**Kick-off: indoor training quadcopter**

Flying clubs and schools keep asking us for something a beginner can fly in a classroom or hall without hurting people or furniture. We want a palm-sized, ducted four-rotor drone, without a camera, flown from our existing two-stick 2.4 GHz handset. Until now we have made components. This will be built on our own lines with tools from our own toolroom, so assembly should be straight, simple moves with nothing set by eye. Plan for 50,000 a year.

What it has to do:

- Fit within 110 x 110 x 36 mm, standing on its own feet, and weigh no more than 40 g ready to fly.
- Hover for 0.12 h (about 7 minutes) on one charge, from a single 3.7 V lithium cell, at about 7.4 W.
- Lift at least 1.5 times its own weight on a full cell, so that a learner can catch a fall.
- Take the knocks of a hall without breaking: a hard, flat landing that puts 10 N down through the body, a 5 N sideways knock on a duct, and a 10 N thumb on top.
- Stop its rotors on the handset's command, on a lost signal, on a flat cell, and when a rotor is blocked.

What it has to fit:

- Our USB charger, which charges the cell off the craft through a BT2.0 two-pin plug.
- Our test jigs for flight boards, which use the common 25.5 mm square hole pattern with 4 mm holes.

Owners are often teachers with a box of spares. They must be able to change the cell in seconds without tools, and to replace a propeller or a worn motor without soldering. It must be possible to tell which propeller goes where by looking at the parts.

Processes, materials and suppliers are open.

# The design

**Rotor size comes first**

The 7-minute hover decides more than anything else. Hover power goes roughly as weight to the power 1.5, divided by rotor diameter, so I want the largest rotors that fit. I compare three sizes.

A 31 mm propeller makes a neat small craft. Even if that saves a tenth of the weight, it needs 0.9^1.5 x 40/31 = 1.10 times the power of a 40 mm one, and 7.2 minutes becomes 6.5. A 45 mm propeller in a similar duct comes to about 109.5 mm overall, which leaves nothing for warp inside 110. It also asks about 12% more torque of the motor for the same lift. I take 40 mm, three blades, in a 42 mm bore with a 45.5 mm lip. With rotors 54 mm apart, the craft is 54 + 45.5 = 99.5 mm square.

The flight board confirms the spacing. A 28 mm board set square to the craft puts its corners 19.8 mm from the middle on the diagonals, where the lips begin at 38.2 - 22.75 = 15.4 mm. Turned through 45 degrees, its flat sides lie at 14 mm and clear the lips by 1.4 mm. Its holes keep the 25.5 mm pattern and fall on the craft's centre lines.

**Four motors and nothing else that moves**

Climb, roll, pitch and yaw all come from rotor speed. Diagonal rotors turn the same way and neighbours turn against each other, so the torques cancel.

Brushless motors would last longer, but each needs a three-phase bridge of six transistors: 24 on the board against four. I choose brushed coreless motors, 7 x 16 mm with a 1 mm shaft, driving directly, and make them easy to replace.

For the lift sum I allow 33.5 g, a little over my 31 g working mass. Each rotor then carries 8.4 g. I estimate 14.8 g of thrust at 26,700 rpm on a full cell. Thrust goes with speed squared, so hover is near 20,000 rpm, at about 0.42 mN m. The motor gives 0.74 mN m rated and 1.4 at a 2 A limit. Two sintered bronze bushes in each motor carry the shaft.

Hover draws about 2 A in all, or 7.4 W at 3.7 V. Using 80% of a 300 mAh cell gives 0.24 Ah / 2 A = 0.12 h. All four motors at their limit take 8 A, inside the BT2.0 plug's 9 A.

**One frame, moulded in one piece**

Separate ducts screwed to a centre plate would put joints and screws exactly where knocks arrive. I make ducts, arms, motor pods, cradle and board posts as one polypropylene moulding. PP is tough, and it bends and returns, which the ducts and the cell's catch both need. At 50,000 a year a mould is the obvious route, and it asks for draft and for openings formed along the vertical draw. So the cradle has a roof only over its middle and floors only beyond it.

Each pod hangs from its duct on two struts, 2.1 x 1.8 mm, and one broad arm, 3.2 x 2.5 mm. In a landing I put the 10 N on the cradle's rear floor, 12 mm behind the middle. Each rear foot then takes 10 x (0.5 + 12/54) / 2 = 3.6 N. If the arm carried that alone over 20.2 mm, it would see 73 N mm / 3.2 mm³ = 23 MPa at its root, against about 30 MPa yield. The struts are in reserve, and the root has a 1.5 mm round.

The motor presses down between four ribs, 6.9 mm across for a 7 mm can, onto a flat floor. A slit in the pod lets its leads slide down with the plug already fitted, so fitting a motor takes no soldering. The leads turn up inside the toe over a closed 0.75 mm sole, away from the ground. A vented nylon collar snaps over the can, holds it down and keeps the slit pod from spreading. To change a motor, a thin blade through the collar's vents frees its barbs, and a rod through the notch in the toe pushes the can out.

The propellers are nylon, pressed on the shaft. A small pip under each clockwise blade matches a pip under the arms where clockwise motors go.

**Holding the cell, and letting it go**

The cell is a 12 x 6.5 x 50 mm pouch. It slides in from the tail against a front stop, in a slot with 0.35 mm to spare each side. A foam pad under the board presses on it through a window in the cradle's roof and stops rattle. Friction alone would have to hold cell, cap and plug in a crash: 8.9 g at 10 N / 31 g is 2.9 N. A grip that sure would also fight the owner at every change.

So the frame carries a spring finger, 13 mm long, 6 wide and 1 thick, and the cell wears a moulded nylon cap with a loop for it. The finger dips 1 mm to latch. A thumb presses it down to let go, and the loop's floor stops it at 1.35 mm. Strain there is 1.5 x 1 x 1.35 / 13.4² = 1.1%, which PP stands repeatedly, for about 1 N of thumb. The finger passes over the pouch without touching it.

**Board, leads and cover**

The board sits in four silicone grommets on posts. With about 55 N/mm under some 3 g, they resonate near 680 Hz. That softens knocks and the blades' beat at 1,000 Hz and above, but not the rotors' own 330 to 445 Hz, which the gyroscope's filter must remove. The screw holes are blind, with 0.7 mm of plastic below, so no screw reaches the cell.

Motor leads press into a clip under each arm, with a 0.6 mm mouth for 0.8 mm wire, and plug in under the board. The two power leads are pinched in a 3.1 mm slot at the tail, to keep a tug from the solder; whether that grip withstands the pull that frees the plug is to be tested.

The canopy is an ABS shell, 0.95 mm thick, with two hooks under the frame's side bridges. Screws would add parts and need a tool.

Assembly runs from above: motors, collars, board and four screws. The motor plugs go in from below. After a spin check without propellers come canopy and propellers, then a check of each rotor's lift, and last the cell and its plug from the tail.

**Check against the brief**

- Size: met as drawn, 99.5 x 99.5 x 32.2 mm against 110 x 110 x 36; the rotor guards must stay within that too.
- Mass: met on estimate. Bought parts are 21 g, the working total is 31 g, and I allow 33.5 g against 40, rotor guards not included.
- Lift: 4 x 14.8 / 33.5 = 1.8 on a full cell, by estimate and without guards; to be tested. It falls to about 1.5 with the cell half used.
- Hover: 0.12 h at 7.4 W by calculation without guards, and less with them; to be tested.
- Landing: the arms hold a flat landing by calculation; the cradle and the rest of the frame are to be tested by drops. The full 10 N on one foot would bend its arm.
- Duct knock: to be tested for breakage. I expect 5 N to push the bore in by nearly 2 mm, more than the 1 mm tip gap, so blades rub from about 3 N. The brief asks only that nothing breaks, so I accept a brief rub for thin, light rings, but the test must be made with the rotors turning. If a blade or ring breaks, the rings need a thicker wall than their 0.9 mm, or a stiffening rib, with the weight counted.
- Thumb on top: to be tested, along with repeated snapping of the canopy's hooks.
- Stops: provided for all four cases, with a blocked rotor cut after 0.3 s; to be tested. There is no switch, so pulling the plug isolates the craft.
- Charger plug and board pattern: met. The cell carries a BT2.0 socket, and the board has 4 mm holes on a 25.5 mm square.
- Cell change without tools, and propeller and motor changes without soldering: met. Every spare cell needs its own cap. That the cell change takes only seconds is still to be timed.
- Telling propellers apart: met, by the pips.
- Safety in a classroom: not met. The ducts guard the blade tips from the side, but the rotors are open above, and the gaps of some 15 mm between pod and duct let a finger in from below. Before release each rotor needs a removable guard that keeps a child's fingers out from above and below, proved with a finger probe. Its weight and drag will cost hover time, which has nothing to spare, so the cell must be chosen again to suit, and mass, lift and power worked out anew. The model still has the 300 mAh cell and lacks these guards, as well as the rotor sensors and the tool for the leads named below.
- Handset: the board carries a 2.4 GHz radio with a 31 mm wire antenna; pairing and range are to be tested.
- Assembly: partly met. The pieces go on in straight moves, and slits and keys guide them. The pips, the lead colours, the foam pad's place and the cell cap's way up would leave four checks to the eye, so the line does them with tools. The propellers are pressed on from pockets cut to the slope of their blades, where the wrong hand stands proud and stops the press. The cap is glued in a nest with a dummy plug for the cell's keyed socket and room for the cap's loop on one side only. The pad goes on through a ring set by pins in the board's holes. Last, behind a screen and clamped on an open stand over a scale, each rotor in turn must lift; a motor of the wrong sense pushes down. A plate fixed to the bench between stand and scale keeps the rotors' air off the scale. But the board also fits turned half round, and a motor's plug fits the socket next to its own. The scale shows neither, so the stand still needs a sensor at each rotor that tells which one answers. And the leads are still laid by hand. Before release the line needs a tool, still to be tried out, that lays them.
- Volume: moulding is the right process for 50,000 a year, but that means 200,000 propellers and as many collars. Cavities, cycle times and whether our toolroom can cut the frame's mould are to be worked out before the tools are ordered.

Two more trade-offs are mine. The brushes will wear. And the cell and its plug put the centre of mass about 1.9 mm aft, so the rear rotors carry 1.9/27 = 7% more than average.

design.py (build123d, millimetres) builds the pieces and their assembly, and ends with product, the parts list, where each made piece names the folder of its shop programs. Its other words: bodies: what moves as one, the first standing still; joins: how the copies of a body hold; joints: a tree, each at 0 in the pose drawn; after: joints that move first; holds_by: the pair that keeps a setting, or hand, or load; stops: copies that meet at the end of a range; cables: drawn only; order: each copy with the way it comes from, and how far; show: about six seconds of the product at work; comes_out: pulls right out; limbs: a latch, tab or flap that bends as part of its piece; yearly: how many are made in a year; spec: the ratings, loads, sizes and flows of such a product; drives: what moves each axis; balances: it walks, flies, swims or balances. Part 1 of 2:

FILE: design.py
import functools
import math

from build123d import *


# ---- Layout: the nose points to -y, so the craft's left is +x
SPACING = 54
HALF = SPACING / 2
DIAGONAL = HALF * math.sqrt(2)  # middle to a rotor
ROTORS = [  # name, side x, side y, sense from above (1: anticlockwise), angle of the first blade
    ("front left", 1, -1, -1, 58), ("front right", -1, -1, 1, 29), ("rear right", -1, 1, -1, 35), ("rear left", 1, 1, 1, 62)]
DRAFT = 0.7
LEAN = math.tan(math.radians(DRAFT))
SEAT_LEAN = math.tan(math.radians(0.55))  # the least draft, in the pods
LEAD_IN = 0.3
RAMP = math.tan(math.radians(30))  # of the slopes that lead the cell in
PIP_D, PIP_H, ARM_PIP_AT = 1, 0.3, 18  # a pip under each clockwise blade and under the arms of their motors pairs them

# ---- Ducts
DUCT_BORE, DUCT_WALL, DUCT_LIP = 42, 0.9, 45.5
DUCT_BOTTOM, DUCT_FLARE, DUCT_TOP = 16.7, 20.3, 22.5
DECK = 22  # widest line of the lips, top of the bridges, seat of the canopy
NOTCH_ANGLE, NOTCH_W, NOTCH_TOP = 107, 3, 18.7  # lead way through the front left duct

# ---- Struts and arms, measured from the rotor's axis
STRUT_W, STRUT_T, STRUT_ANGLE, STRUT_EDGE = 2.1, 1.8, 120, 0.4
STRUT_PAD, STRUT_END = (0.6, 3, 2), DUCT_BORE / 2 + 0.3  # where a strut meets the duct
STRUT_KNEES, STRUT_LOW, STRUT_HIGH = (8, 19.2), 11.2, 17.1  # its centre line
ARM_W, ARM_BOTTOM, ARM_TOP, ARM_ROOT = 3.2, 10.3, 12.8, 1.5
CUFF_W, CUFF_BOTTOM, CUFF_TOP, CUFF_END = 3.8, 10, 13.1, 8.5
BAND_W, BAND_BOTTOM, BAND_TOP, BAND_END = 3.5, 10.1, 12.9, 12  # the second step, round the leads' clip
CHANNEL_W, CHANNEL_TOP, CHANNEL_END, CHANNEL_RAMP = 1, 11.9, 15.5, 4  # under the arm, for one motor lead over the other
CLIP_AT, CLIP = 10.8, (1, 0.2, 0.3)  # two nibs close it to less than one lead
PILLAR_FOOT, PILLAR_BACK = 20.2, 22.9
PILLAR_FACE = [(PILLAR_FOOT, ARM_TOP - 1), (DUCT_BORE / 2 - 0.15, STRUT_HIGH + 0.2)]

# ---- Pods
POD_FLOOR, POD_BORE = 2.3, 7  # a flat seat for the square end of a stock 7 x 16 motor
RIBS, RIB_W, RIB_BORE, RIB_RAMP = 4, 0.7, 6.9, 1  # crush ribs without draft, which grip the can
FOOT_D, FOOT_TOP_D = 8.4, 8.7
TOE_ROWS = [
    (0, 1.5, 3), (0.35, 1.1, 4.8), (1, 0.5, 6.8), (1.9, 0.1, 8.1), (3, 0, FOOT_D)]
TOE_NOTCH = 2.6  # the outer slot notches the toe to this radius, and bares the motor's rim for a rod that pushes it out
SOLE, SEAT_R, SEAT_AT = 0.75, 3, 1.95  # the round seat in the toe, in which the leads turn up under the motor's rim
SEAT_PLAN = [(-1, 2.1), (3.3, 1.1)]  # along the slot, half width: it narrows as the leads draw together
HEEL_END, HEEL_TOP = 5.5, 3  # the sole runs on under the leads into the inner slot
FLANGE_D, FLANGE_BOTTOM, FLANGE_TOP = 11, 10.9, 12.8
SLEEVE_D, SLEEVE_TOP = 8.4, 16.2
SLOT_W, SLOT_TOP, SLOT_ANGLE = 3.6, 8.5, 30
WINDOW_W, WINDOW_TOP, WINDOW_R, SHUT_LEAN = 3.5, 14.6, 4.3, 0.05  # the slots run on into the sleeve, for the collar's barbs
SLIT_W, SLIT_REACH = 1.8, FLANGE_D / 2 + 0.1  # opens the inner slot to the top, for both leads side by side
KEYWAY_W, KEYWAY_MOUTH, KEYWAY_FLOOR = 1.2, 2.8, 14.6  # two funnels in the sleeve's rim, which turn the collar to its windows

# ---- Cradle, bridges and posts
CELL_W, CELL_T, CELL_L, CELL_CORNER = 12, 6.5, 50, 1.6  # the pouch, size code 651250; a longer one would make the craft tail-heavy
HEAD_W, HEAD_T, HEAD_L, HEAD_CORNER = 10.2, 4.7, 4, 0.8  # its tabs, protection board and socket
CELL_BOTTOM, CELL_FRONT = 9.8, -23
CELL_TOP, CELL_END = CELL_BOTTOM + CELL_T, CELL_FRONT + CELL_L + HEAD_L
CRADLE_PLAY, CRADLE_W, CRADLE_L, CRADLE_FLOOR = 0.7, 15, 30, 0.9  # it takes a cell that is 0.5 over its width
MOUTH_L, MOUTH_FLARE = 2.5, 0.7  # the cradle's rear end opens downward and to both sides
ROOF_UNDER, ROOF_TOP, ROOF_END, SHUT_OFF = 17.7, 18.5, 8.5, 5
WEB, HOOP_TOP_W, HOOP_BOTTOM_W = 1.1, 18.6, 17.4
BULKHEAD_W, BULKHEAD_BOTTOM = 12.3, 10.7
CHIN_BOTTOM, CHIN_W, CHEEK_W, CHIN_PROUD, CHEEK_PROUD = 12.1, 8, 11, 1.3, 0.6
NOSE_SEAT, NOSE_BAY_W = 18.4, 8.3
BRIDGE_X, BRIDGE_T, BRIDGE_BOTTOM = 23.9, 0.95, 17
TAIL_BRIDGE_T = 1.6  # stout, so that the catch doesn't twist it
HOLE_SQUARE = 25.5  # the standard whoop board pattern, turned 45 degrees
POST_AT = HOLE_SQUARE / math.sqrt(2)
POST_D, POST_BOTTOM, POST_TOP, POST_PILOT, POST_FLOOR = 2.8, 16.8, 22.4, 1.1, 0.7  # blind, so that no screw reaches the cell
POST_SEAT, POST_SEAT_D, POST_SEAT_T = 18.7, 4.5, 0.8  # the shoulder under each damper
BAY_R, BAY_HALF, EAR_BAY, DAMPER_BAY = 23.2, 15.2, (9, 5, 19.8), (6, 6, POST_SEAT)  # room for the board
GRIP_AT, GRIP_L, GRIP_SLOT, GRIP_CHEEK, GRIP_FLOOR, GRIP_TOP = 22.7, 1.8, 3.1, 0.9, 22.2, 24.2  # strain relief: it pinches both power leads by a tenth

# ---- The cell's catch, and the cap that it latches in
CATCH_W, CATCH_T, CATCH_L, CATCH_PLAY, CATCH_EDGE = 6, 1, 13, 0.4, 0.3  # a spring finger, from its root to its barb
CATCH_BITE, CATCH_LAND, CATCH_NOSE = 1, 0.8, 0.7  # the barb's overlap with the keeper, its top, and the thickness of the finger's end
CATCH_TRAVEL = 1.35  # down to the keeper's floor, which is flush with the pouch: 0.9 N, and 1% strain at the root
CELL_CAP_T, CELL_CAP_WALL, CELL_CAP_GAP, CELL_CAP_PLAY = 6.3, 0.8, 0.2, 0.05  # its thickness, its end wall, its rim off the pouch, and the glue line
KEEPER_W, KEEPER_WALL, KEEPER_PLAY, KEEPER_LIP = 8.4, 0.8, 0.2, 1.5  # the loop on the cap, its play round the finger, and its floor's reach under the barb
GUSSET_L, GUSSET_T = 3, 0.75  # two gussets brace the keeper on the sleeve
CATCH_ROOT, CATCH_UNDER = GRIP_AT + TAIL_BRIDGE_T / 2 - 0.1, CELL_TOP + CATCH_TRAVEL
CATCH_FACE, KEEPER_ROOF = CATCH_ROOT + CATCH_L, CATCH_UNDER + CATCH_T + KEEPER_PLAY
KEEPER_L = CATCH_FACE - CATCH_PLAY - CELL_END
CATCH_END = CATCH_FACE + CATCH_LAND + (KEEPER_PLAY + CATCH_BITE) / RAMP
CATCH_PRESS = round(math.degrees(math.atan2(CATCH_TRAVEL, CATCH_L + CATCH_LAND)), 1)

# ---- Canopy
CANOPY_WALL, CANOPY_GAP, CANOPY_DRAFT = 0.95, 0.1, 1.5
WING_TIP, WING_CORNER, TAIL_END, TAIL_CORNER, CREASE = 23.1, 2.4, 25.5, 1.4, 0.4
NOSE_DROP = (-23.8, -22.9)  # between these the rim climbs from the nose's seat to the deck
HOOK_W, HOOK_BARB, HOOK_RAMP, HOOK_PLAY, HOOK_LAND = 3.6, 0.8, 2.2, 0.2, 0.3
HOOK_CATCH = BRIDGE_BOTTOM - HOOK_PLAY
TAIL_NOTCH = (3.9, 2.3)  # for the power leads
CANOPY_ROWS = [  # y, crest z, crown edge x z, shoulder x z, foot x z, fullness of the flank
    (-25.6, 16.6, 2.5, 15.2, 3.6, 13.2, 3.9, 11.5, 0.6),
    (-25.4, 19.5, 2.5, 18.1, 3.6, 15.8, 3.9, 13.8, 0.6),
    (-24.8, 22.1, 2.6, 21.0, 3.7, 18.9, 3.95, 16.3, 0.6),
    (-23.3, 24.4, 2.7, 23.7, 3.9, 21.9, 4.2, 18.7, 0.6),
    (-21.0, 26.3, 2.9, 25.8, 4.5, 24.2, 5.3, 20.3, 0.6),
    (-18.0, 27.9, 3.3, 27.5, 5.3, 26.0, 6.9, 21.0, 0.6),
    (-14.5, 29.3, 3.8, 28.9, 6.2, 27.4, 9.4, 21.3, 0.55),
    (-11.0, 30.3, 4.5, 29.9, 7.1, 28.5, 13.4, 21.5, 0.45),
    (-8.0, 31.0, 5.2, 30.5, 7.8, 29.2, 18.4, 22.0, 0.35),
    (-5.0, 31.6, 5.9, 31.0, 8.4, 29.8, 23.6, 23.0, 0.27),
    (-2.5, 31.9, 6.4, 31.3, 8.7, 30.1, 25.4, 23.7, 0.22),
    (0.0, 32.1, 6.8, 31.4, 8.8, 30.3, 25.8, 23.9, 0.2),
    (2.5, 32.2, 7.0, 31.5, 8.8, 30.4, 25.4, 23.7, 0.22),
    (5.0, 32.1, 6.7, 31.5, 8.4, 30.4, 23.6, 23.0, 0.27),
    (8.0, 31.8, 5.7, 31.3, 7.3, 30.3, 18.4, 22.0, 0.35),
    (11.0, 31.3, 4.6, 30.9, 6.0, 30.0, 13.4, 21.5, 0.45),
    (14.5, 30.5, 3.6, 30.25, 4.7, 29.4, 9.4, 21.2, 0.55),
    (18.0, 29.5, 2.9, 29.35, 3.8, 28.6, 6.9, 21.0, 0.6),
    (22.0, 28.2, 2.5, 28.1, 3.3, 27.4, 5.3, 20.8, 0.6),
    (26.5, 26.6, 2.3, 26.5, 3.1, 25.8, 4.7, 20.7, 0.6)]
SKIRT_BOTTOM = 9  # the lofts run on below the rim

# ---- Motor, stock 7 x 16 coreless; z from the can's front face
MOTOR_D, MOTOR_L, CAN_WALL, NOSE_D, NOSE_H = 7, 16, 0.3, 2.5, 0.5
SHAFT_D, SHAFT_OUT = 1, 5
MOTOR_TOP = POD_FLOOR + MOTOR_L
VENTS, VENT_D, VENT_R = 6, 0.9, 2.7
TUBE_D, TUBE_END, BUSH_D, BUSH_L, BUSH_PLAY = 2.2, -11.6, 1.7, 1.5, 0.04
MAGNET_D, MAGNET_TOP = 5, -1.2
WINDING_D, WINDING_BORE, WINDING_TOP = 6.1, 5.3, -0.7
DISC_TOP, DISC_T, BARREL_D, BARREL_END = -11.9, 0.9, 1.7, -14.5
CAP_D, CAP_L, CAP_SPIGOT, CAP_ROOM, CAP_FLOOR = 6.9, 1.8, 0.8, 4.4, 1.2
CAP_RIM, CAP_RECESS, LEAD_PITCH = 0.45, 0.4, 2.8  # both leads leave the rear face, inside its rim
BRUSH_D, BRUSH_Z = 0.2, -13.9

COLLAR_D, COLLAR_BOTTOM, COLLAR_RIM, COLLAR_ROOF = 10.2, 13.3, 17.9, 0.6
COLLAR_EYE, COLLAR_VENTS, COLLAR_VENT_IN, COLLAR_SPOKE = 3, 6, 2.4, 0.8
COLLAR_BORE, COLLAR_PLAY, COLLAR_LIFT = 9, 0.1, 0.3  # room to flex round the sleeve, round the can, and over the sleeve's top
BARB_W, BARB_CATCH, BARB_LAND, BARB_PLAY, STEADY_W = 3, 0.3, 0.3, 0.2, 1
BARB_TOP = WINDOW_TOP - BARB_PLAY
COLLAR_KEY = KEYWAY_W - 0.2

# ---- Propeller, at its height in the craft
PROP_D, BLADES = 40, 3
HUB_BOTTOM, HUB_WAIST, HUB_EQUATOR, HUB_TOP = 19.3, 22.4, 23.8, 27.5
HUB_D, STEM_D, STEM_TOP_D = 5.8, 5.2, 5.3
HUB_TIP = HUB_TOP - 0.2  # the sprue is clipped off here, and leaves a small flat
HUB_BORE, HUB_BOSS, HUB_ROOM, HUB_ROOM_TOP = 1.1, 2.3, 4, 24.4
HUB_LANDS, HUB_GRIP, HUB_RAMP = 3, 0.92, 1  # flat lands in the bore, which the shaft crushes
BLADE_ROWS = [  # radius, leading edge y z, trailing edge y z, thickness, camber
    (1.5, 1.2, 23.7, -1.7, 20.6, 1.2, 0.05),
    (4.0, 1.9, 23.9, -2.7, 20.1, 1.0, 0.2),
    (7.0, 2.5, 23.5, -3.4, 20.1, 0.85, 0.25),
    (10.0, 2.6, 23.0, -3.6, 20.2, 0.75, 0.25),
    (13.5, 2.2, 22.3, -3.5, 20.2, 0.7, 0.2),
    (17.0, 1.5, 21.7, -3.2, 20.3, 0.7, 0.15),
    (20.5, 0.6, 21.3, -2.6, 20.6, 0.7, 0.1)]
BLADE_EDGE = 0.45  # land at both edges
ROOT_PAST = 0.02  # share of the chord by which the hub's head overlaps a blade's root

# ---- Flight board, its mounts, plugs and wires
BOARD_SIDE, BOARD_T, BOARD_EAR, BOARD_HOLE = 28, 0.8, 6.2, 4
DAMPER_D, DAMPER_LIP, DAMPER_BORE = 5.5, 1.6, 3  # stock flight controller grommet
BOARD_Z = (POST_SEAT + POST_TOP - BOARD_T) / 2
DAMPER_H = BOARD_T + 2 * DAMPER_LIP
SCREW_D, SCREW_L, SCREW_PITCH, SCREW_TIP = 1.4, 4, 0.45, 0.5
SCREW_HEAD, SCREW_HEAD_H, SCREW_WASHER, SCREW_WASHER_T = 2.6, 1.1, 4.5, 0.3
SOCKET_AT, SOCKET_PITCH, SOCKET_PIN, SOCKET_HOLE = (11, 2.2), 1.25, 0.3, 0.5
SOCKET, SOCKET_OFFSET, SOCKET_ROOM, PLUG_OUT = (4.25, 3.2, 4.2), 0.45, (3.25, 2.2, 2.45), 1.5  # Molex PicoBlade, 2 ways; the plug is 4.25 x 3.2 x 3.95
PLUG_PRESS, KEY_W, KEY_PLAY = 0.04, 1.2, 0.1
POWER_AT, POWER_HOLE = (1.6, 11), 1.3
ANTENNA_AT, ANTENNA_HOLE = (3.4, -12), 0.5
BT_PITCH, BT_PIN, BT_PIN_L, BT_SOCKET, BT_ROOM, BT_OUT = 2.6, 1, 2.8, (6.4, 3.6, 1), (5.4, 2.6, 2), 3  # BT2.0, 2 ways
PAD_D, PAD_T, PAD_PLAY, PAD_RIM, PAD_RIM_BOTTOM = 10, 5, 0.3, 0.9, 16.9  # the foam pad, and its window in the cradle's roof
MOTOR_WIRE, POWER_WIRE, ANTENNA_WIRE = 0.8, 1.7, 0.5  # 28 AWG in PVC, 22 AWG in silicone

BASE = (Align.CENTER, Align.CENTER, Align.MIN)
HANG = (Align.CENTER, Align.CENTER, Align.MAX)
POSTS = [(POST_AT, 0), (0, POST_AT), (-POST_AT, 0), (0, -POST_AT)]
DUCT_PLACE = Location((HALF, HALF, 0), (0, 0, 225))  # the rear left duct, its arm toward the middle


def turned(*profile):
    """A solid of revolution about z through (radius, z) corners."""
    with BuildPart() as solid:
        with BuildSketch(Plane.XZ):
            Polygon(*profile, align=None)
        revolve(axis=Axis.Z)
    return solid.part


def fourfold(quarter):
    """A quarter and its three mirror images."""
    other = quarter.mirror(Plane.YZ)
    return [quarter, other, quarter.mirror(Plane.XZ), other.mirror(Plane.XZ)]


def hanging(width, length, bottom, at=(0, 0), angle=0):
    """A wall or block that hangs from the deck and narrows downward."""
    with BuildPart() as wall:
        with BuildSketch(Plane.XY.offset(DECK)):
            with Locations(at):
                Rectangle(width, length, rotation=angle)
        extrude(amount=bottom - DECK, taper=DRAFT)
    return wall.part


def bay(width, length, floor, at=(0, 0), angle=0):
    """A recess that widens upward from its floor."""
    with BuildPart() as recess:
        with BuildSketch(Plane.XY.offset(floor)):
            with Locations(at):
                Rectangle(width, length, rotation=angle)
        extrude(amount=DUCT_TOP + 1 - floor, taper=-DRAFT)
    return recess.part


def strut_line(lift=0.0):
    """The struts' centre line from the pod to the duct, as (radius, z), or a line that runs beside it."""
    mitre = lift * math.tan(math.atan2(STRUT_HIGH - STRUT_LOW, STRUT_KNEES[1] - STRUT_KNEES[0]) / 2)
    return [(SLEEVE_D / 2 - 0.3, STRUT_LOW + lift), (STRUT_KNEES[0] - mitre, STRUT_LOW + lift),
            (STRUT_KNEES[1] - mitre, STRUT_HIGH + lift), (STRUT_END, STRUT_HIGH + lift)]


def sleeve_radius(z):
    return SLEEVE_D / 2 + (SLEEVE_TOP - LEAD_IN - z) * SEAT_LEAN


def sectors(ring, count, width, angle=0):
    """Evenly spaced strips of a ring."""
    with BuildPart() as strips:
        with PolarLocations(0, count, angle):
            Box(COLLAR_D, width, 2 * HUB_TOP, align=(Align.MIN, Align.CENTER, Align.CENTER))
        add(ring, mode=Mode.INTERSECT)
    return strips.part


def pod_bore():
    """A flat floor, and a drafted bore in which four straight ribs grip the can."""
    r, wide, crest = POD_BORE / 2, POD_BORE / 2 + (SLEEVE_TOP - POD_FLOOR) * SEAT_LEAN, RIB_BORE / 2
    ribs = turned((crest, POD_FLOOR), (SLEEVE_D / 2, POD_FLOOR), (SLEEVE_D / 2, SLEEVE_TOP - LEAD_IN), (wide + 0.02, SLEEVE_TOP - LEAD_IN), (crest, SLEEVE_TOP - RIB_RAMP))
    with BuildPart() as bore:
        add(turned((0, POD_FLOOR), (r, POD_FLOOR), (wide, SLEEVE_TOP - LEAD_IN), (wide + LEAD_IN / 2, SLEEVE_TOP), (0, SLEEVE_TOP)))
        add(sectors(ribs, RIBS, RIB_W, SLOT_ANGLE + 180 / RIBS), mode=Mode.SUBTRACT)
    return bore.part


def toe():
    """The foot's rounded end; its tip lies under the leads' lowest point."""
    with BuildPart() as dome:
        for z, shift, size in TOE_ROWS:
            with BuildSketch(Plane.XY.offset(z).rotated((0, 0, SLOT_ANGLE))):
                with Locations((shift, 0)):
                    Circle(size / 2)
        loft()
    return dome.part


def heel():
    """A lip that curls up from the sole, under and outside the leads. It is as wide as the slit, through which its top is moulded."""
    with BuildPart() as lip:
        with BuildSketch(Plane.XZ.rotated((0, 0, SLOT_ANGLE))) as side:
            with Locations((SEAT_AT, 0)):
                Rectangle(HEEL_END - SEAT_AT, HEEL_TOP, align=(Align.MIN, Align.MIN))
            fillet(side.vertices().group_by(Axis.Y)[0].sort_by(Axis.X)[-1], HEEL_TOP - LEAD_IN)
        extrude(amount=SLIT_W / 2, both=True)
    return lip.part


def lead_seat():
    """The hollow in toe and heel. The leads lie in it at a radius of three diameters, shut in between it and the motor's rim."""
    half = [*SEAT_PLAN, (SEAT_PLAN[-1][0], SLIT_W / 2), (HEEL_END, SLIT_W / 2)]
    with BuildPart() as seat:
        with BuildSketch(Plane.XY.rotated((0, 0, SLOT_ANGLE))):
            Polygon(*[(x, -y) for x, y in half], *half[::-1], align=None)
        extrude(amount=HEEL_TOP)
        with BuildSketch(Plane.XZ.rotated((0, 0, SLOT_ANGLE))):
            with Locations((SEAT_AT, SOLE + SEAT_R)):
                Circle(SEAT_R)
        extrude(amount=POD_BORE / 2, both=True, mode=Mode.INTERSECT)
    return seat.part


def pod_slit():
    """The inner slot runs on through flange and sleeve to a flared mouth. The leads slide down it into the heel as the motor is pressed in, and their plug stays outside."""
    half = SLIT_W / 2
    with BuildPart() as slit:
        with BuildSketch(Plane.YZ.rotated((0, 0, SLOT_ANGLE))):
            Polygon((-half, HEEL_TOP), (half, HEEL_TOP), (half, SLEEVE_TOP - 2 * LEAD_IN), (half + LEAD_IN, SLEEVE_TOP),
                    (-half - LEAD_IN, SLEEVE_TOP), (-half, SLEEVE_TOP - 2 * LEAD_IN), align=None)
        extrude(amount=SLIT_REACH)
    return slit.part


def pod_keyways():
    half, mouth, neck = KEYWAY_W / 2, KEYWAY_MOUTH / 2, KEYWAY_FLOOR + 2 * LEAD_IN
    with BuildPart() as keyways:
        with BuildSketch(Plane.XZ.rotated((0, 0, SLOT_ANGLE))):
            Polygon((-half, KEYWAY_FLOOR), (half, KEYWAY_FLOOR), (half, neck), (mouth, SLEEVE_TOP), (-mouth, SLEEVE_TOP), (-half, neck), align=None)
        extrude(amount=FLANGE_D / 2, both=True)
    return keyways.part


def pod_windows():
    """The slots run on inside the flange and end in the sleeve, under a square ledge."""
    with BuildPart() as windows:
        with BuildSketch(Plane.XY.offset(SLOT_TOP)):
            Rectangle(FLANGE_D, WINDOW_W, rotation=SLOT_ANGLE)
        extrude(amount=WINDOW_TOP - SLOT_TOP, taper=DRAFT)
        add(turned((0, SLOT_TOP), (WINDOW_R + (WINDOW_TOP - SLOT_TOP) * SHUT_LEAN, SLOT_TOP), (WINDOW_R, WINDOW_TOP), (0, WINDOW_TOP)), mode=Mode.INTERSECT)
    return windows.part


def lead_channel():
    """Open underneath, so that the leads are laid in with their plug on; it runs out early and leaves the arm's root solid."""
    start = FLANGE_D / 2 + 0.2
    with BuildPart() as channel:
        with BuildSketch(Plane.XZ):
            Polygon((start, CUFF_BOTTOM - 0.5), (CHANNEL_END, CUFF_BOTTOM - 0.5), (CHANNEL_END, ARM_BOTTOM), (CHANNEL_END - CHANNEL_RAMP, CHANNEL_TOP), (start, CHANNEL_TOP), align=None)
        extrude(amount=CHANNEL_W / 2, both=True)
        with Locations((CLIP_AT, 0, BAND_BOTTOM)):
            with GridLocations(0, CHANNEL_W, 1, 2):
                Box(CLIP[0], 2 * CLIP[1], CLIP[2], align=BASE, mode=Mode.SUBTRACT)
    return channel.part


@functools.cache
def duct():
    """One duct with its pod, two struts and the arm, which lies along +x."""
    bore, lip, knee = DUCT_BORE / 2, DUCT_LIP / 2, TOE_ROWS[-1][0]
    with BuildPart() as unit:
        # Foot, flange and sleeve
        with BuildSketch(Plane.XZ) as pod:
            with BuildLine():
                Polyline((0, knee), (0, SLEEVE_TOP), (SLEEVE_D / 2 - LEAD_IN / 2, SLEEVE_TOP), (SLEEVE_D / 2, SLEEVE_TOP - LEAD_IN),
                         (sleeve_radius(FLANGE_TOP), FLANGE_TOP), (FLANGE_D / 2 - LEAD_IN, FLANGE_TOP), (FLANGE_D / 2 - 0.05, FLANGE_TOP - LEAD_IN),
                         (FLANGE_D / 2, STRUT_LOW), (FLANGE_D / 2 - 0.05, FLANGE_BOTTOM),
                         (FOOT_TOP_D / 2, FLANGE_BOTTOM), (FOOT_D / 2, knee), close=True)
            make_face()
            fillet([v for v in pod.vertices() if FOOT_D / 2 < v.X < FLANGE_D / 2 - 1 and knee < v.Y < COLLAR_BOTTOM], LEAD_IN)
        revolve(axis=Axis.Z)
        add(toe())
        # Two slots that show and cool the can; the sole stays under it
        with BuildPart(mode=Mode.SUBTRACT):
            with BuildSketch(Plane.XY.offset(SLOT_TOP)):
                Rectangle(FLANGE_D, SLOT_W, rotation=SLOT_ANGLE)
            extrude(amount=-SLOT_TOP, taper=-DRAFT)
            with BuildSketch(Plane.XY.rotated((0, 0, SLOT_ANGLE))):
                Circle(POD_BORE / 2 - 0.1)
                with Locations((-TOE_NOTCH, 0)):
                    Rectangle(FLANGE_D, FLANGE_D, align=(Align.MIN, Align.CENTER), mode=Mode.INTERSECT)
            extrude(amount=SLOT_TOP, mode=Mode.SUBTRACT)
        add(heel())
        add(lead_seat(), mode=Mode.SUBTRACT)
        # Struts
        with BuildPart(mode=Mode.PRIVATE) as strut:
            with BuildSketch(Plane.XZ) as side:
                Polygon(*strut_line(-STRUT_T / 2), *strut_line(STRUT_T / 2)[::-1], align=None)
                fillet([v for v in side.vertices() if STRUT_KNEES[0] - 1 < v.X < STRUT_KNEES[1] + 1], 4)
            extrude(amount=STRUT_W / 2, both=True)
            fillet([e for e in strut.edges() if e.bounding_box().size.X > 0.1], STRUT_EDGE)
            with BuildSketch(Plane.YZ.offset(STRUT_END)):
                with Locations((0, STRUT_HIGH + 0.2)):
                    RectangleRounded(STRUT_PAD[1], STRUT_PAD[2], STRUT_EDGE)
            extrude(amount=-STRUT_PAD[0])
        for angle in (STRUT_ANGLE, -STRUT_ANGLE):
            add(strut.part.rotate(Axis.Z, angle))
        # Arm, with a band and a cuff at the pod and a channel for the leads
        for width, bottom, top, end in ((ARM_W, ARM_BOTTOM, ARM_TOP, PILLAR_BACK - 1), (BAND_W, BAND_BOTTOM, BAND_TOP, BAND_END), (CUFF_W, CUFF_BOTTOM, CUFF_TOP, CUFF_END)):
            with BuildPart() as bar:
                with Locations((POD_BORE / 2, 0, bottom)):
                    Box(end - POD_BORE / 2, width, top - bottom, align=(Align.MIN, Align.CENTER, Align.MIN))
                fillet(bar.edges().filter_by(Axis.X).group_by(Axis.Z)[-1], STRUT_EDGE)
        add(lead_channel(), mode=Mode.SUBTRACT)
        add(pod_windows(), mode=Mode.SUBTRACT)
        add(pod_bore(), mode=Mode.SUBTRACT)
        add([pod_slit(), pod_keyways()], mode=Mode.SUBTRACT)
        # A round in the corner that bends most, and the pillar from the arm up to the duct
        with BuildSketch(Plane.XZ):
            with Locations((PILLAR_FOOT + 0.4, ARM_TOP - 0.1)):
                Rectangle(ARM_ROOT + 0.2, ARM_ROOT, align=(Align.MAX, Align.MIN))
            with Locations((PILLAR_FOOT + 0.25 - ARM_ROOT, ARM_TOP - 0.02 + ARM_ROOT)):
                Circle(ARM_ROOT, mode=Mode.SUBTRACT)
        extrude(amount=ARM_W / 2 - STRUT_EDGE - 0.05, both=True)
        with BuildPart():
            with BuildSketch(Plane.XZ):
                Polygon((PILLAR_FOOT, ARM_BOTTOM), (PILLAR_BACK - 1, ARM_BOTTOM), (PILLAR_BACK, DUCT_BOTTOM), (PILLAR_BACK + 0.1, DECK), (bore + 0.85, DECK),
                        (bore + 0.3, PILLAR_FACE[-1][1] + 0.3), *PILLAR_FACE[::-1], align=None)
            extrude(amount=ARM_W, both=True)
            add(hanging(2 * DUCT_LIP, ARM_W + 0.5, ARM_BOTTOM), mode=Mode.INTERSECT)
        # The ring, flared at the top to a rolled lip
        with BuildSketch(Plane.XZ):
            with BuildLine():
                throat = Polyline((bore + DUCT_WALL + 0.08, DUCT_FLARE), (bore + DUCT_WALL, DUCT_BOTTOM), (bore, DUCT_BOTTOM), (bore, STRUT_HIGH + 0.8), (bore + 0.05, DUCT_FLARE))
                flare = TangentArc(throat @ 1, (lip - 0.8, DUCT_TOP - 0.15), tangent=throat % 1)
                ThreePointArc(flare @ 1, (lip - 0.42, DUCT_TOP), (lip, DECK + 0.12))
                land = Line((lip, DECK + 0.12), (lip, DECK - 0.2))
                RadiusArc(land @ 1, throat @ 0, -2.2)
            make_face()
        revolve(axis=Axis.Z)
    return unit.part


def lead_notch():
    with BuildPart() as notch:
        with BuildSketch(Plane.YZ.offset(DUCT_BORE / 2 - 1)):
            with Locations((0, NOTCH_TOP)):
                RectangleRounded(NOTCH_W, 2 * NOTCH_W, 1, align=(Align.CENTER, Align.MAX))
        extrude(amount=DUCT_WALL + 1.5)
    return notch.part.moved(Location((HALF, -HALF, 0), (0, 0, NOTCH_ANGLE)))


def roof_end(z):
    """The slanted line on which the cradle's roof ends and its floors begin."""
    return ROOF_END - (z - CELL_BOTTOM) * math.tan(math.radians(SHUT_OFF))


@functools.cache
def frame_bays():
    """The recesses that open upward in the frame's middle: for the board, its ears, dampers and pad, the cell's two ends, its catch and the nose."""
    top = DUCT_TOP + 1
    with BuildPart() as board_bay:
        add(bay(2 * BAY_HALF, 2 * BAY_HALF, ROOF_TOP))
        with Locations((0, 0, ROOF_TOP)):
            with GridLocations(SPACING, SPACING, 2, 2):
                Cone(BAY_R, BAY_R - (top - ROOF_TOP) * LEAN, top - ROOF_TOP, align=BASE, mode=Mode.SUBTRACT)
    with BuildPart() as well:
        for z in (CELL_BOTTOM, top):
            with BuildSketch(Plane.XY.offset(z)):
                with Locations((0, roof_end(z))):
                    grow = (z - CELL_BOTTOM) * LEAN
                    Rectangle(CELL_W + CRADLE_PLAY + 2 * grow, CRADLE_L / 2 + 0.3 + grow - roof_end(z), align=(Align.CENTER, Align.MIN))
        loft(ruled=True)
    with BuildPart() as mouth:
        for run in (0, MOUTH_L + 0.3):
            half, floor = (CELL_W + CRADLE_PLAY) / 2 - 0.05 + run * MOUTH_FLARE / MOUTH_L, CELL_BOTTOM + 0.05 - run * RAMP
            with BuildSketch(Plane.XZ.offset(MOUTH_L - run - CRADLE_L / 2)):
                Polygon((-half, floor), (half, floor), (half + (top - floor) * LEAN, top), (-half - (top - floor) * LEAN, top), align=None)
        loft(ruled=True)
    ears = [bay(*size, at, 90 * (k + 1)) for k, at in enumerate(POSTS) for size in (EAR_BAY, DAMPER_BAY)]
    nose = bay(NOSE_BAY_W, 5, NOSE_SEAT, (0, CELL_FRONT - 1))
    reach = CATCH_END + 1 - CATCH_ROOT
    tail = bay(CATCH_W + 1, reach, CATCH_UNDER + CATCH_T - CATCH_NOSE / 2, (0, CATCH_ROOT + reach / 2))
    r = PAD_D / 2 + PAD_PLAY
    window = turned((0, PAD_RIM_BOTTOM), (r, PAD_RIM_BOTTOM), (r + 0.02, ROOF_TOP - LEAD_IN), (r + LEAD_IN, ROOF_TOP), (0, ROOF_TOP))
    return [board_bay.part, window, well.part, well.part.mirror(Plane.XZ), mouth.part, nose, tail, *ears]


def cell_catch():
    """A spring finger on the last bridge, with its barb on top, so that the pouch slides under it untouched. The cap's keeper presses it down by its ramp,
    and it springs up behind the keeper's roof. A thumb on the barb lets go, from above, and the keeper's floor stops it."""
    under, top, crest = CATCH_UNDER, CATCH_UNDER + CATCH_T, KEEPER_ROOF + CATCH_BITE
    with BuildPart() as catch:
        with BuildSketch(Plane.YZ) as side:
            Polygon((GRIP_AT, BRIDGE_BOTTOM), (CATCH_ROOT, BRIDGE_BOTTOM), (CATCH_ROOT, under), (CATCH_FACE + CATCH_LAND, under), (CATCH_END, top - CATCH_NOSE), (CATCH_END, top),
                    (CATCH_FACE + CATCH_LAND, crest), (CATCH_FACE, crest), (CATCH_FACE, top), (CATCH_ROOT, top), (CATCH_ROOT, top + 1), (GRIP_AT, top + 1), align=None)
            fillet([v for v in side.vertices() if abs(v.X - CATCH_ROOT) < 0.01 and under - 0.01 < v.Y < top + 0.01], CATCH_T / 2)
            fillet([v for v in side.vertices() if v.X > CATCH_FACE - 0.01], CATCH_EDGE)
        extrude(amount=CATCH_W / 2, both=True)
        # Its end is rounded in plan too, and finds the keeper's mouth
        with BuildSketch(Plane.XY.offset(BRIDGE_BOTTOM)):
            with Locations((0, CATCH_END + 0.01)):
                RectangleRounded(CATCH_W + 0.02, 2 * CATCH_L, CATCH_W / 4, align=(Align.CENTER, Align.MAX))
        extrude(amount=DECK - BRIDGE_BOTTOM, mode=Mode.INTERSECT)
    return catch.part


def post_pilots():
    floor, r = POST_BOTTOM + POST_FLOOR, POST_PILOT / 2
    pilot = turned((0, floor), (r - (POST_TOP - floor) * LEAN, floor), (r, POST_TOP - LEAD_IN), (r + LEAD_IN / 2, POST_TOP), (0, POST_TOP))
    return [pilot.moved(Location(at)) for at in POSTS]


@functools.cache
def make_frame():
    cradle_bottom, face = CELL_BOTTOM - CRADLE_FLOOR, CELL_FRONT - WEB
    with BuildPart() as frame:
        # Cradle, open underneath between its two floors
        add(hanging(CRADLE_W, CRADLE_L, cradle_bottom))
        with BuildPart(mode=Mode.SUBTRACT):
            for z in (cradle_bottom, ROOF_UNDER):
                with BuildSketch(Plane.XY.offset(z)):
                    Rectangle(CELL_W + CRADLE_PLAY + 2 * (ROOF_UNDER - z) * LEAN, 2 * roof_end(z))
            loft(ruled=True)
        # A rim under the roof deepens the pad's window, which takes the sliding cell's drag
        with Locations((0, 0, PAD_RIM_BOTTOM)):
            Box(CELL_W + CRADLE_PLAY + 1, PAD_D + 2 * (PAD_PLAY + PAD_RIM), ROOF_UNDER - PAD_RIM_BOTTOM, align=BASE)
        # The rear floor ends in a lip that slopes down to meet the cell
        with BuildSketch(Plane.YZ):
            run = MOUTH_L + 0.3
            Polygon((CRADLE_L / 2 - run, cradle_bottom), (CRADLE_L / 2, cradle_bottom - run * RAMP), (CRADLE_L / 2, cradle_bottom), align=None)
        extrude(amount=CRADLE_W / 2 - (DECK - cradle_bottom) * LEAN, both=True)
        # Hoops and diagonal webs hang it from the ducts
        for side in (1, -1):
            with BuildPart():
                with BuildSketch(Plane.XZ):
                    Polygon((-HOOP_BOTTOM_W / 2, cradle_bottom), (HOOP_BOTTOM_W / 2, cradle_bottom), (HOOP_TOP_W / 2, DUCT_BOTTOM), (HOOP_TOP_W / 2 + 1, DECK),
                            (-HOOP_TOP_W / 2 - 1, DECK), (-HOOP_TOP_W / 2, DUCT_BOTTOM), align=None)
                extrude(amount=CRADLE_L, both=True)
                add(hanging(SPACING, WEB + 0.1, cradle_bottom, (0, side * (CRADLE_L - WEB - 0.1) / 2)), mode=Mode.INTERSECT)
        web_in, web_out = (CRADLE_W / 2 - 0.35) * math.sqrt(2), DIAGONAL - PILLAR_BACK + 1.5
        middle = (web_in + web_out) / 2 / math.sqrt(2)
        add(fourfold(hanging(web_out - web_in, WEB, ARM_BOTTOM, (middle, middle), 45)))
        # Bulkhead that stops the cell, with the chin under the canopy's nose
        with BuildPart() as bulkhead:
            add(hanging(BULKHEAD_W, WEB + 0.1, BULKHEAD_BOTTOM, (0, CELL_FRONT - WEB / 2 + 0.05)))
            fillet([e for e in bulkhead.edges().group_by(Axis.Z)[0] if e.length < 2 * WEB], 0.8)
        with BuildPart():
            with BuildSketch(Plane.XY.offset(DECK)):
                with Locations((0, face)):
                    Rectangle(CHEEK_W, 2 * CHEEK_PROUD)
                with Locations((0, face + CHEEK_PROUD)):
                    RectangleRounded(CHIN_W, CHIN_PROUD + CHEEK_PROUD, 0.6, align=(Align.CENTER, Align.MAX))
            extrude(amount=CHIN_BOTTOM - DECK, taper=DRAFT)
            with BuildSketch(Plane.XZ):
                with Locations((0, CHIN_BOTTOM + 2)):
                    Ellipse(CHEEK_W / 2 + 0.3, 2)
                    Rectangle(CHEEK_W + 0.6, DECK, align=(Align.CENTER, Align.MIN))
            extrude(amount=SPACING, mode=Mode.INTERSECT)
        # Bridges between neighbouring ducts: four carry the board's posts, two take the canopy's hooks, and one the leads' grip and the cell's catch
        for k, at in enumerate(POSTS):
            add(hanging(WEB, 16, POST_BOTTOM, at, 90 * k))
        for wall, at, angle in ((BRIDGE_T, (BRIDGE_X, 0), 0), (BRIDGE_T, (-BRIDGE_X, 0), 0), (TAIL_BRIDGE_T, (0, GRIP_AT), 90)):
            add(hanging(wall, 12, BRIDGE_BOTTOM, at, angle))
        add(frame_bays(), mode=Mode.SUBTRACT)
        add(cell_catch())
        # Each post runs on through its damper, so that the screw seats on solid plastic
        r, seat, under = POST_D / 2, POST_SEAT_D / 2, POST_SEAT - POST_SEAT_T
        post = turned((0, POST_BOTTOM), (r, POST_BOTTOM), (r + 0.03, under - LEAD_IN), (r + LEAD_IN, under), (seat, under), (seat, POST_SEAT),
                      (r + (POST_TOP - POST_SEAT) * LEAN, POST_SEAT), (r, POST_TOP - 0.1), (r - 0.1, POST_TOP), (0, POST_TOP))
        with Locations(*POSTS):
            add(post)
        add(post_pilots(), mode=Mode.SUBTRACT)
        # The power leads are pressed down into a slot between two cheeks
        with BuildSketch(Plane.XZ.offset(0.1 - CATCH_ROOT)) as grip:
            with Locations((0, GRIP_FLOOR - WEB)):
                Rectangle(GRIP_SLOT + 2 * GRIP_CHEEK, GRIP_TOP - GRIP_FLOOR + WEB, align=(Align.CENTER, Align.MIN))
            with Locations((0, GRIP_FLOOR)):
                RectangleRounded(GRIP_SLOT, 2 * GRIP_SLOT, LEAD_IN, align=(Align.CENTER, Align.MIN), mode=Mode.SUBTRACT)
            chamfer([v for v in grip.vertices() if abs(v.X) < GRIP_SLOT / 2 + 0.1 and v.Y > GRIP_TOP - 0.1], LEAD_IN)
        extrude(amount=GRIP_L)
        # All of these end inside the ducts' walls
        with Locations((0, 0, DUCT_BOTTOM)):
            with GridLocations(SPACING, SPACING, 2, 2):
                Cone(DUCT_BORE / 2 + 0.4, DUCT_BORE / 2 + 0.9, DUCT_TOP - DUCT_BOTTOM, align=BASE, mode=Mode.SUBTRACT)
        add(fourfold(duct().moved(DUCT_PLACE)))
        add(lead_notch(), mode=Mode.SUBTRACT)
        out = (DIAGONAL - ARM_PIP_AT) / math.sqrt(2)
        with Locations(*[(x * out, y * out, ARM_BOTTOM) for _, x, y, sense, _ in ROTORS if sense < 0]):
            Cylinder(PIP_D / 2, PIP_H, align=HANG)
    return frame.part


def canopy_points(row):
    """Half a section's leading points: crest, crown edge, shoulder, the point that hollows the flank, and foot."""
    y, crest, crown_x, crown_z, shoulder_x, shoulder_z, foot_x, foot_z, full = row
    pull = (shoulder_x + 0.28 * (foot_x - shoulder_x), foot_z + full * (shoulder_z - foot_z))
    return [Vector(x, y, z) for x, z in ((0, crest), (crown_x, crown_z), (shoulder_x, shoulder_z), pull, (foot_x, foot_z))]


def arch(crest, side, bottom):
    """A closed section: an arc over the crest, the curves of one side, a drafted skirt, and their mirror image."""
    across = lambda p: Vector(-p.X, p.Y, p.Z)
    edge, foot = side[0][0], side[-1][-1]
    skirt = Vector(foot.X + (foot.Z - bottom) * 2 * LEAN, foot.Y, bottom)
    side = [*side, (foot, skirt)]
    crown = (across(edge), crest * 2 - Vector(0, edge.Y, edge.Z), edge)
    curves = [crown, *side, (skirt, across(skirt)), *([across(p) for p in curve[::-1]] for curve in side[::-1])]
    return Wire([Edge.make_bezier(*curve) for curve in curves])


@functools.cache
def canopy_skin():
    """The outer body: a raised crown, and on each side a crease, a rounded shoulder and a hollow flank."""
    sections = []
    for crest, crown, shoulder, pull, foot in map(canopy_points, CANOPY_ROWS):
        crease = crown + Vector(CREASE, 0, -0.4 * (crown.Z - shoulder.Z))
        bulge = Vector(crease.X + 0.7 * (shoulder.X - crease.X), crease.Y, crease.Z - 0.15 * (crease.Z - shoulder.Z))
        sections.append(arch(crest, [(crown, crease), (crease, bulge, shoulder), (shoulder, pull, foot)], SKIRT_BOTTOM))
    return Solid.make_loft(sections)


@functools.cache
def canopy_room():
    """The hollow: the skin's sections moved in by one wall, square to the skin, without the creases."""
    grid = [(crest, (crown + shoulder * 2) / 3, pull, foot) for crest, crown, shoulder, pull, foot in map(canopy_points, CANOPY_ROWS)]
    sections = []
    for i, (crest, corner, pull, foot) in enumerate(grid):
        before, after = grid[max(i - 1, 0)], grid[min(i + 1, len(grid) - 1)]
        over, down = (corner - crest).normalized(), (pull - corner).normalized()
        ways = (Vector(1, 0, 0), over + down, down + (foot - pull).normalized(), foot - pull)
        walls = (1, 1.08 * 2 / (over + down).length, 1.08, 1.05)
        inner = [point - way.cross(b - a).normalized() * CANOPY_WALL * wall for point, way, a, b, wall in zip(grid[i], ways, before, after, walls)]
        if crest.Y < NOSE_DROP[1] or i == len(grid) - 1:  # the nose's sections and the last stay flat
            inner = [Vector(p.X, inner[0].Y, p.Z) for p in inner]
        sections.append(arch(inner[0], [inner[1:]], SKIRT_BOTTOM - 1))
    return Solid.make_loft(sections)


def canopy_plan(inset):
    """The canopy's outline between the four lips, as a drafted prism."""
    drop = DECK - NOSE_SEAT + 1
    inset -= drop * math.tan(math.radians(CANOPY_DRAFT))
    with BuildPart() as prism:
        with BuildSketch(Plane.XY.offset(DECK - drop)) as plan:
            with Locations((0, TAIL_END - inset)):
                Rectangle(2 * (WING_TIP - inset), TAIL_END - inset + HALF, align=(Align.CENTER, Align.MAX))
            with GridLocations(SPACING, SPACING, 2, 2):
                Circle(DUCT_LIP / 2 + CANOPY_GAP + inset, mode=Mode.SUBTRACT)
            fillet([v for v in plan.vertices() if abs(v.X) > WING_TIP - 2], WING_CORNER - inset)
            fillet([v for v in plan.vertices() if v.Y > TAIL_END - 2], TAIL_CORNER - inset)
        extrude(amount=16, taper=CANOPY_DRAFT)
    return prism.part


def under_canopy(lift=0.0, reach=60):
    """All that lies below the canopy's rim."""
    with BuildPart() as below:
        with BuildSketch(Plane.YZ):
            Polygon((-reach, -10), (reach, -10), (reach, DECK + lift), (NOSE_DROP[1], DECK + lift), (NOSE_DROP[0], NOSE_SEAT + lift), (-reach, NOSE_SEAT + lift), align=None)
        extrude(amount=reach, both=True)
    return below.part


def hook_face(z):
    return WING_TIP + (DECK - z) * math.tan(math.radians(CANOPY_DRAFT))


def hook():
    """The tab under the left wing's tip. Its barb catches beneath the side bridge, and is pressed in from below to let go."""
    end, tip = HOOK_CATCH - HOOK_LAND - HOOK_RAMP, BRIDGE_X - BRIDGE_T / 2 + (DECK - BRIDGE_BOTTOM) * LEAN + HOOK_BARB
    with BuildPart() as tab:
        with BuildSketch(Plane.XZ):
            Polygon((hook_face(DECK), DECK), (hook_face(DECK) - CANOPY_WALL, DECK), (hook_face(end) - CANOPY_WALL, end), (hook_face(end) - 0.2, end),
                    (tip, HOOK_CATCH - HOOK_LAND), (tip, HOOK_CATCH), (hook_face(HOOK_CATCH), HOOK_CATCH), align=None)
        extrude(amount=HOOK_W, both=True)
        add(hanging(2 * SPACING, HOOK_W, end), mode=Mode.INTERSECT)
    return tab.part


def tail_notch():
    with BuildPart() as notch:
        with BuildSketch(Plane.XZ.offset(-TAIL_END - 1)):
            with Locations((0, DECK)):
                RectangleRounded(TAIL_NOTCH[0], 2 * TAIL_NOTCH[1], 0.8)
        extrude(amount=3)
    return notch.part


@functools.cache
def canopy_bodies():
    """The canopy as a full body, and the room in it."""
    return canopy_skin() & canopy_plan(0), canopy_room() & canopy_plan(CANOPY_WALL)


@functools.cache
def make_canopy():
    outer, room = canopy_bodies()
    with BuildPart() as canopy:
        add(outer)
        add(under_canopy(), mode=Mode.SUBTRACT)
        add(room, mode=Mode.SUBTRACT)
        add(tail_notch(), mode=Mode.SUBTRACT)
        add([hook(), hook().mirror(Plane.YZ)])
    return canopy.part


def camber_line(row, t, lift=0.0):
    """The point of a blade section at t, from the trailing edge (0) to the leading edge (1)."""
    r, lead_y, lead_z, trail_y, trail_z, _, camber = row
    return Vector(r, trail_y + t * (lead_y - trail_y), trail_z + t * (lead_z - trail_z) + 4 * camber * t * (1 - t) + lift)


@functools.cache
def blade():
    """One blade along +x, for an anticlockwise propeller."""
    wires = []
    for row in BLADE_ROWS:
        steep = math.hypot(1, (row[2] - row[4]) / (row[1] - row[3]))
        halves = [steep * thick / 2 for thick in (BLADE_EDGE, 0.9 * row[5], row[5], 0.98 * row[5], BLADE_EDGE)]
        upper, lower = ([camber_line(row, k / 4, way * h) for k, h in enumerate(halves)] for way in (1, -1))
        wires.append(Wire([Edge.make_spline(upper, parameters=list(range(5))), Edge.make_line(upper[-1], lower[-1]),
                           Edge.make_spline(lower[::-1], parameters=list(range(5))), Edge.make_line(lower[0], upper[0])]))
    return Solid.make_loft(wires) & Solid.make_cylinder(PROP_D / 2, HUB_TOP)


def beside_blade(level, past=0.0):
    """What lies between a blade's middle surface and a level above or below it, reaching past both edges by a share of the chord."""
    wires = []
    for row in BLADE_ROWS:
        line = [camber_line(row, -past + (1 + 2 * past) * k / 4) for k in range(5)]
        corners = [line[-1], Vector(row[0], line[-1].Y, level), Vector(row[0], line[0].Y, level), line[0]]
        wires.append(Wire([Edge.make_spline(line, parameters=list(range(5))), *(Edge.make_line(a, b) for a, b in zip(corners, corners[1:]))]))
    return Solid.make_loft(wires)


def hub_hollow():
    """The ring that is cored out round the boss, and the bore for the shaft: three lands grip, and the flutes between them let the air out."""
    lean, stop, r = (HUB_ROOM_TOP - HUB_BOTTOM) * LEAN * 0.8, MOTOR_TOP + SHAFT_OUT, HUB_BORE / 2
    ring = turned((HUB_BOSS / 2, HUB_BOTTOM), (HUB_ROOM / 2, HUB_BOTTOM), (HUB_ROOM / 2 - lean, HUB_ROOM_TOP), (HUB_BOSS / 2 + lean, HUB_ROOM_TOP))
    with BuildPart() as land:
        with BuildSketch(Plane.XZ):
            Polygon((r + 0.02, HUB_BOTTOM + LEAD_IN), (HUB_BORE, HUB_BOTTOM + LEAD_IN), (HUB_BORE, stop), (HUB_GRIP / 2, stop), (HUB_GRIP / 2, HUB_BOTTOM + HUB_RAMP), align=None)
        extrude(amount=r, both=True)
    with BuildPart() as bore:
        add(turned((0, HUB_BOTTOM), (r + LEAD_IN / 3, HUB_BOTTOM), (r, HUB_BOTTOM + LEAD_IN), (r, stop), (0, stop)))
        with PolarLocations(0, HUB_LANDS):
            add(land.part, mode=Mode.SUBTRACT)
    return [ring, bore.part]

@functools.cache
def make_propeller_ccw():
    with BuildPart() as propeller:
        with BuildSketch(Plane.XZ):
            with BuildLine():
                stem = Polyline((0, HUB_TOP), (0, HUB_BOTTOM), (STEM_D / 2, HUB_BOTTOM), (STEM_TOP_D / 2, HUB_WAIST), (HUB_D / 2, HUB_WAIST + 0.4), (HUB_D / 2, HUB_EQUATOR))
                Bezier(stem @ 1, (HUB_D / 2, HUB_EQUATOR + 1.7), (HUB_D / 4, HUB_TOP), (0, HUB_TOP))
            make_face()
            with Locations((0, HUB_TIP)):
                Rectangle(HUB_D, 1, align=(Align.CENTER, Align.MIN), mode=Mode.SUBTRACT)
        revolve(axis=Axis.Z)
        # Over each blade's root the head runs on down to the blade, so that no steel is caught between the two
        root = beside_blade(HUB_TOP, ROOT_PAST) & Solid.make_cylinder(HUB_D / 2, HUB_EQUATOR)
        for k in range(BLADES):
            add([part.rotate(Axis.Z, k * 360 / BLADES) for part in (blade(), root)])
        add(hub_hollow(), mode=Mode.SUBTRACT)
    return propeller.part


@functools.cache
def make_propeller_cw():
    with BuildPart() as propeller:
        add(make_propeller_ccw())
        middle = camber_line(BLADE_ROWS[3], 0.5)
        for k in range(BLADES):
            with Locations(middle.rotate(Axis.Z, k * 360 / BLADES)):
                Cylinder(PIP_D / 2, BLADE_ROWS[3][5] / 2 + PIP_H + 0.1, align=HANG)
        mirror(about=Plane.XZ, mode=Mode.REPLACE)
    return propeller.part


@functools.cache
def make_motor_collar():
    """Its vented roof holds the can down. Two barbs, each under a vent, snap into the sleeve's windows; a blade down that vent lets go.
    Four pads between barbs and keys close the slit sleeve on the can. The two keys let it seat only where the barbs find their windows."""
    top, step, spigot = MOTOR_TOP + COLLAR_ROOF, SLEEVE_TOP + COLLAR_LIFT, (MOTOR_D + COLLAR_PLAY) / 2
    bore, wall, tip, pad = COLLAR_BORE / 2, COLLAR_D / 2 - 0.3, SLEEVE_D / 2 - BARB_CATCH, sleeve_radius(COLLAR_BOTTOM)
    with BuildPart() as collar:
        with BuildSketch(Plane.XZ) as half:
            Polygon((bore + (step - COLLAR_BOTTOM) * SEAT_LEAN, COLLAR_BOTTOM), (COLLAR_D / 2, COLLAR_BOTTOM), (COLLAR_D / 2 - (COLLAR_RIM - COLLAR_BOTTOM) * SEAT_LEAN, COLLAR_RIM),
                    (MOTOR_D / 2, top), (COLLAR_EYE / 2, top), (COLLAR_EYE / 2, MOTOR_TOP), (spigot, MOTOR_TOP), (spigot, step + LEAD_IN / 2), (spigot + LEAD_IN / 2, step), (bore, step), align=None)
            fillet([v for v in half.vertices() if v.Y > step + 1 and v.X > spigot + 1], 0.45)
        revolve(axis=Axis.Z)
        with BuildSketch(Plane.XY.offset(step)) as vents:
            Circle(bore)
            Circle(COLLAR_VENT_IN, mode=Mode.SUBTRACT)
            with PolarLocations(bore, COLLAR_VENTS, 180 / COLLAR_VENTS):
                Rectangle(2 * bore, COLLAR_SPOKE, mode=Mode.SUBTRACT)
            fillet(vents.vertices(), 0.3)
        extrude(amount=top - step, mode=Mode.SUBTRACT)
        add(sectors(turned((bore, COLLAR_BOTTOM), (wall, COLLAR_BOTTOM), (wall, BARB_TOP), (tip, BARB_TOP), (tip, BARB_TOP - BARB_LAND)), 2, BARB_W))
        add(sectors(turned((bore, COLLAR_BOTTOM), (wall, COLLAR_BOTTOM), (wall, step), (pad - 0.02, step), (pad, COLLAR_BOTTOM + 2 * LEAD_IN)), 4, STEADY_W, 45))
        add(sectors(tube(2 * wall, 2 * tip, KEYWAY_FLOOR + COLLAR_LIFT, step), 2, COLLAR_KEY, 90))
    return collar.part


@functools.cache
def make_motor_can():
    """Drawn steel can with vents in its face, and the tube in its nose that carries bushes and magnet."""
    r, rim = MOTOR_D / 2, CAP_L - MOTOR_L
    with BuildPart() as can:
        with BuildSketch(Plane.XZ) as half:
            Polygon((BUSH_D / 2, NOSE_H), (NOSE_D / 2, NOSE_H), (NOSE_D / 2, 0), (r, 0), (r, rim), (r - CAN_WALL, rim), (r - CAN_WALL, -CAN_WALL),
                    (TUBE_D / 2, -CAN_WALL), (TUBE_D / 2, TUBE_END), (BUSH_D / 2, TUBE_END), align=None)
            fillet(half.vertices().group_by(Axis.X)[-1].sort_by(Axis.Y)[-1], CAN_WALL)
        revolve(axis=Axis.Z)
        with PolarLocations(VENT_R, VENTS):
            Cylinder(VENT_D / 2, CAN_WALL, align=HANG, mode=Mode.SUBTRACT)
    return can.part


def tube(outer, inner, bottom, top):
    return turned((inner / 2, bottom), (outer / 2, bottom), (outer / 2, top), (inner / 2, top))


def make_motor_magnet():
    return tube(MAGNET_D, TUBE_D, TUBE_END, MAGNET_TOP)


def make_motor_bush():
    return tube(BUSH_D, SHAFT_D + BUSH_PLAY, 0, BUSH_L)


def make_motor_winding():
    return tube(WINDING_D, WINDING_BORE, DISC_TOP - DISC_T, WINDING_TOP)


def make_motor_commutator():
    """The disc that carries the winding, and the barrel that the brushes run on."""
    under = DISC_TOP - DISC_T
    return turned((SHAFT_D / 2, DISC_TOP), (WINDING_BORE / 2, DISC_TOP), (WINDING_BORE / 2, under), (BARREL_D / 2, under), (BARREL_D / 2, BARREL_END), (SHAFT_D / 2, BARREL_END))


def make_motor_shaft():
    with BuildPart() as shaft:
        with Locations((0, 0, SHAFT_OUT)):
            Cylinder(SHAFT_D / 2, SHAFT_OUT + MOTOR_L - CAP_FLOOR, align=HANG)
        chamfer(shaft.edges().filter_by(GeomType.CIRCLE), 0.1)
    return shaft.part


def make_motor_end_cap():
    """Closes the can, holds the brushes and takes the shaft's end thrust."""
    r, rim, floor, face = CAP_D / 2, CAP_L - MOTOR_L, CAP_FLOOR - MOTOR_L, CAP_RECESS - MOTOR_L
    return turned((0, face), (r - CAP_RIM, face), (r - CAP_RIM, -MOTOR_L), (r, -MOTOR_L), (r, rim), (MOTOR_D / 2 - CAN_WALL, rim), (MOTOR_D / 2 - CAN_WALL, rim + CAP_SPIGOT),
                  (CAP_ROOM / 2, rim + CAP_SPIGOT), (CAP_ROOM / 2, floor), (0, floor))


def make_motor_brush():
    """A post in the end cap, with a wire that bears on the side of the commutator."""
    with BuildPart() as brush:
        with Locations((CAP_ROOM / 2 - 0.6, (BARREL_D + BRUSH_D) / 2, CAP_FLOOR - MOTOR_L)):
            Cylinder(BRUSH_D, BRUSH_Z + 0.3 - CAP_FLOOR + MOTOR_L, align=BASE)
        with Locations(Location((CAP_ROOM / 2 - 0.6, (BARREL_D + BRUSH_D) / 2, BRUSH_Z), (0, -90, 0))):
            Cylinder(BRUSH_D / 2, CAP_ROOM / 2, align=BASE)
    return brush.part


def socket_pins():
    return [(x * SOCKET_AT[0] + k * SOCKET_PITCH / 2, y * SOCKET_AT[1]) for _, x, y, _, _ in ROTORS for k in (-1, 1)]


def make_flight_board():
    with BuildPart() as board:
        with BuildSketch():
            Rectangle(BOARD_SIDE, BOARD_SIDE, rotation=45)
            with Locations(*POSTS):
                Circle(BOARD_EAR / 2)
        extrude(amount=BOARD_T)
        fillet([e for e in board.edges().filter_by(Axis.Z) if min(abs(e.center().X), abs(e.center().Y)) > 1], 1)
        for spots, size in ((POSTS, BOARD_HOLE), (socket_pins(), SOCKET_HOLE), ([POWER_AT, (-POWER_AT[0], POWER_AT[1])], POWER_HOLE), ([ANTENNA_AT], ANTENNA_HOLE)):
            with Locations(*spots):
                Hole(size / 2)
    return board.part


def make_damper():
    """A grommet that buttons into the board. Drawn free; the screw squeezes each lip by a tenth. Four give about 55 N/mm and 680 Hz:
    they soften knocks and the blades' beat (1000 to 1300 Hz), and the gyroscope's low-pass filter takes out the rotors' own tone."""
    with BuildPart() as damper:
        Cylinder(DAMPER_D / 2, DAMPER_H, align=BASE)
        fillet(damper.edges().filter_by(GeomType.CIRCLE), LEAD_IN)
        add(tube(DAMPER_D + 1, BOARD_HOLE, DAMPER_LIP, DAMPER_LIP + BOARD_T), mode=Mode.SUBTRACT)
        Hole(DAMPER_BORE / 2)
    return damper.part


def make_board_screw():
    """Its washer is wider than the board's hole, so the board stays captive even if a damper tears."""
    with BuildPart() as screw:
        Cylinder(SCREW_HEAD / 2, SCREW_HEAD_H, align=BASE)
        fillet(screw.edges().group_by(Axis.Z)[-1], 0.5)
        Cylinder(SCREW_WASHER / 2, SCREW_WASHER_T, align=BASE)
        add(turned((0, 0), (SCREW_D / 2, 0), (SCREW_D / 2, SCREW_TIP - SCREW_L), (POST_PILOT / 2 - 0.1, -SCREW_L), (0, -SCREW_L)))
        with BuildSketch(Plane.XY.offset(SCREW_HEAD_H)):
            Rectangle(1.5, 0.35)
            Rectangle(0.35, 1.5)
        extrude(amount=-0.6, mode=Mode.SUBTRACT)
    return screw.part


def contacts(pitch, size, bottom, top):
    with BuildPart() as pins:
        with Locations((-pitch / 2, 0, bottom), (pitch / 2, 0, bottom)):
            Box(size, size, top - bottom, align=BASE)
    return pins.part


def make_motor_socket():
    """Hangs under the board, mouth down, with a key slot in one wall."""
    with BuildPart() as socket:
        with Locations((0, SOCKET_OFFSET, 0)):
            Box(*SOCKET, align=HANG)
        with Locations((0, SOCKET_OFFSET, -SOCKET[2])):
            Box(*SOCKET_ROOM, align=BASE, mode=Mode.SUBTRACT)
            Box(KEY_W, SOCKET[1], SOCKET_ROOM[2], align=(Align.CENTER, Align.MIN, Align.MIN), mode=Mode.SUBTRACT)
        add(contacts(SOCKET_PITCH, SOCKET_PIN, 0.5 - SOCKET[2], BOARD_T + 0.5))
    return socket.part


def make_motor_plug():
    with BuildPart() as plug:
        with Locations((0, SOCKET_OFFSET, -SOCKET[2])):
            Box(SOCKET_ROOM[0] + PLUG_PRESS, SOCKET_ROOM[1] + PLUG_PRESS, SOCKET_ROOM[2], align=BASE)
            chamfer(plug.edges().group_by(Axis.Z)[-1], LEAD_IN)
            Box(KEY_W - KEY_PLAY, SOCKET[1] / 2, SOCKET_ROOM[2] - LEAD_IN, align=(Align.CENTER, Align.MIN, Align.MIN))
            Box(SOCKET[0], SOCKET[1], PLUG_OUT, align=HANG)
        add(contacts(SOCKET_PITCH, SOCKET_PIN, 0.5 - SOCKET[2], 0), mode=Mode.SUBTRACT)
    return plug.part
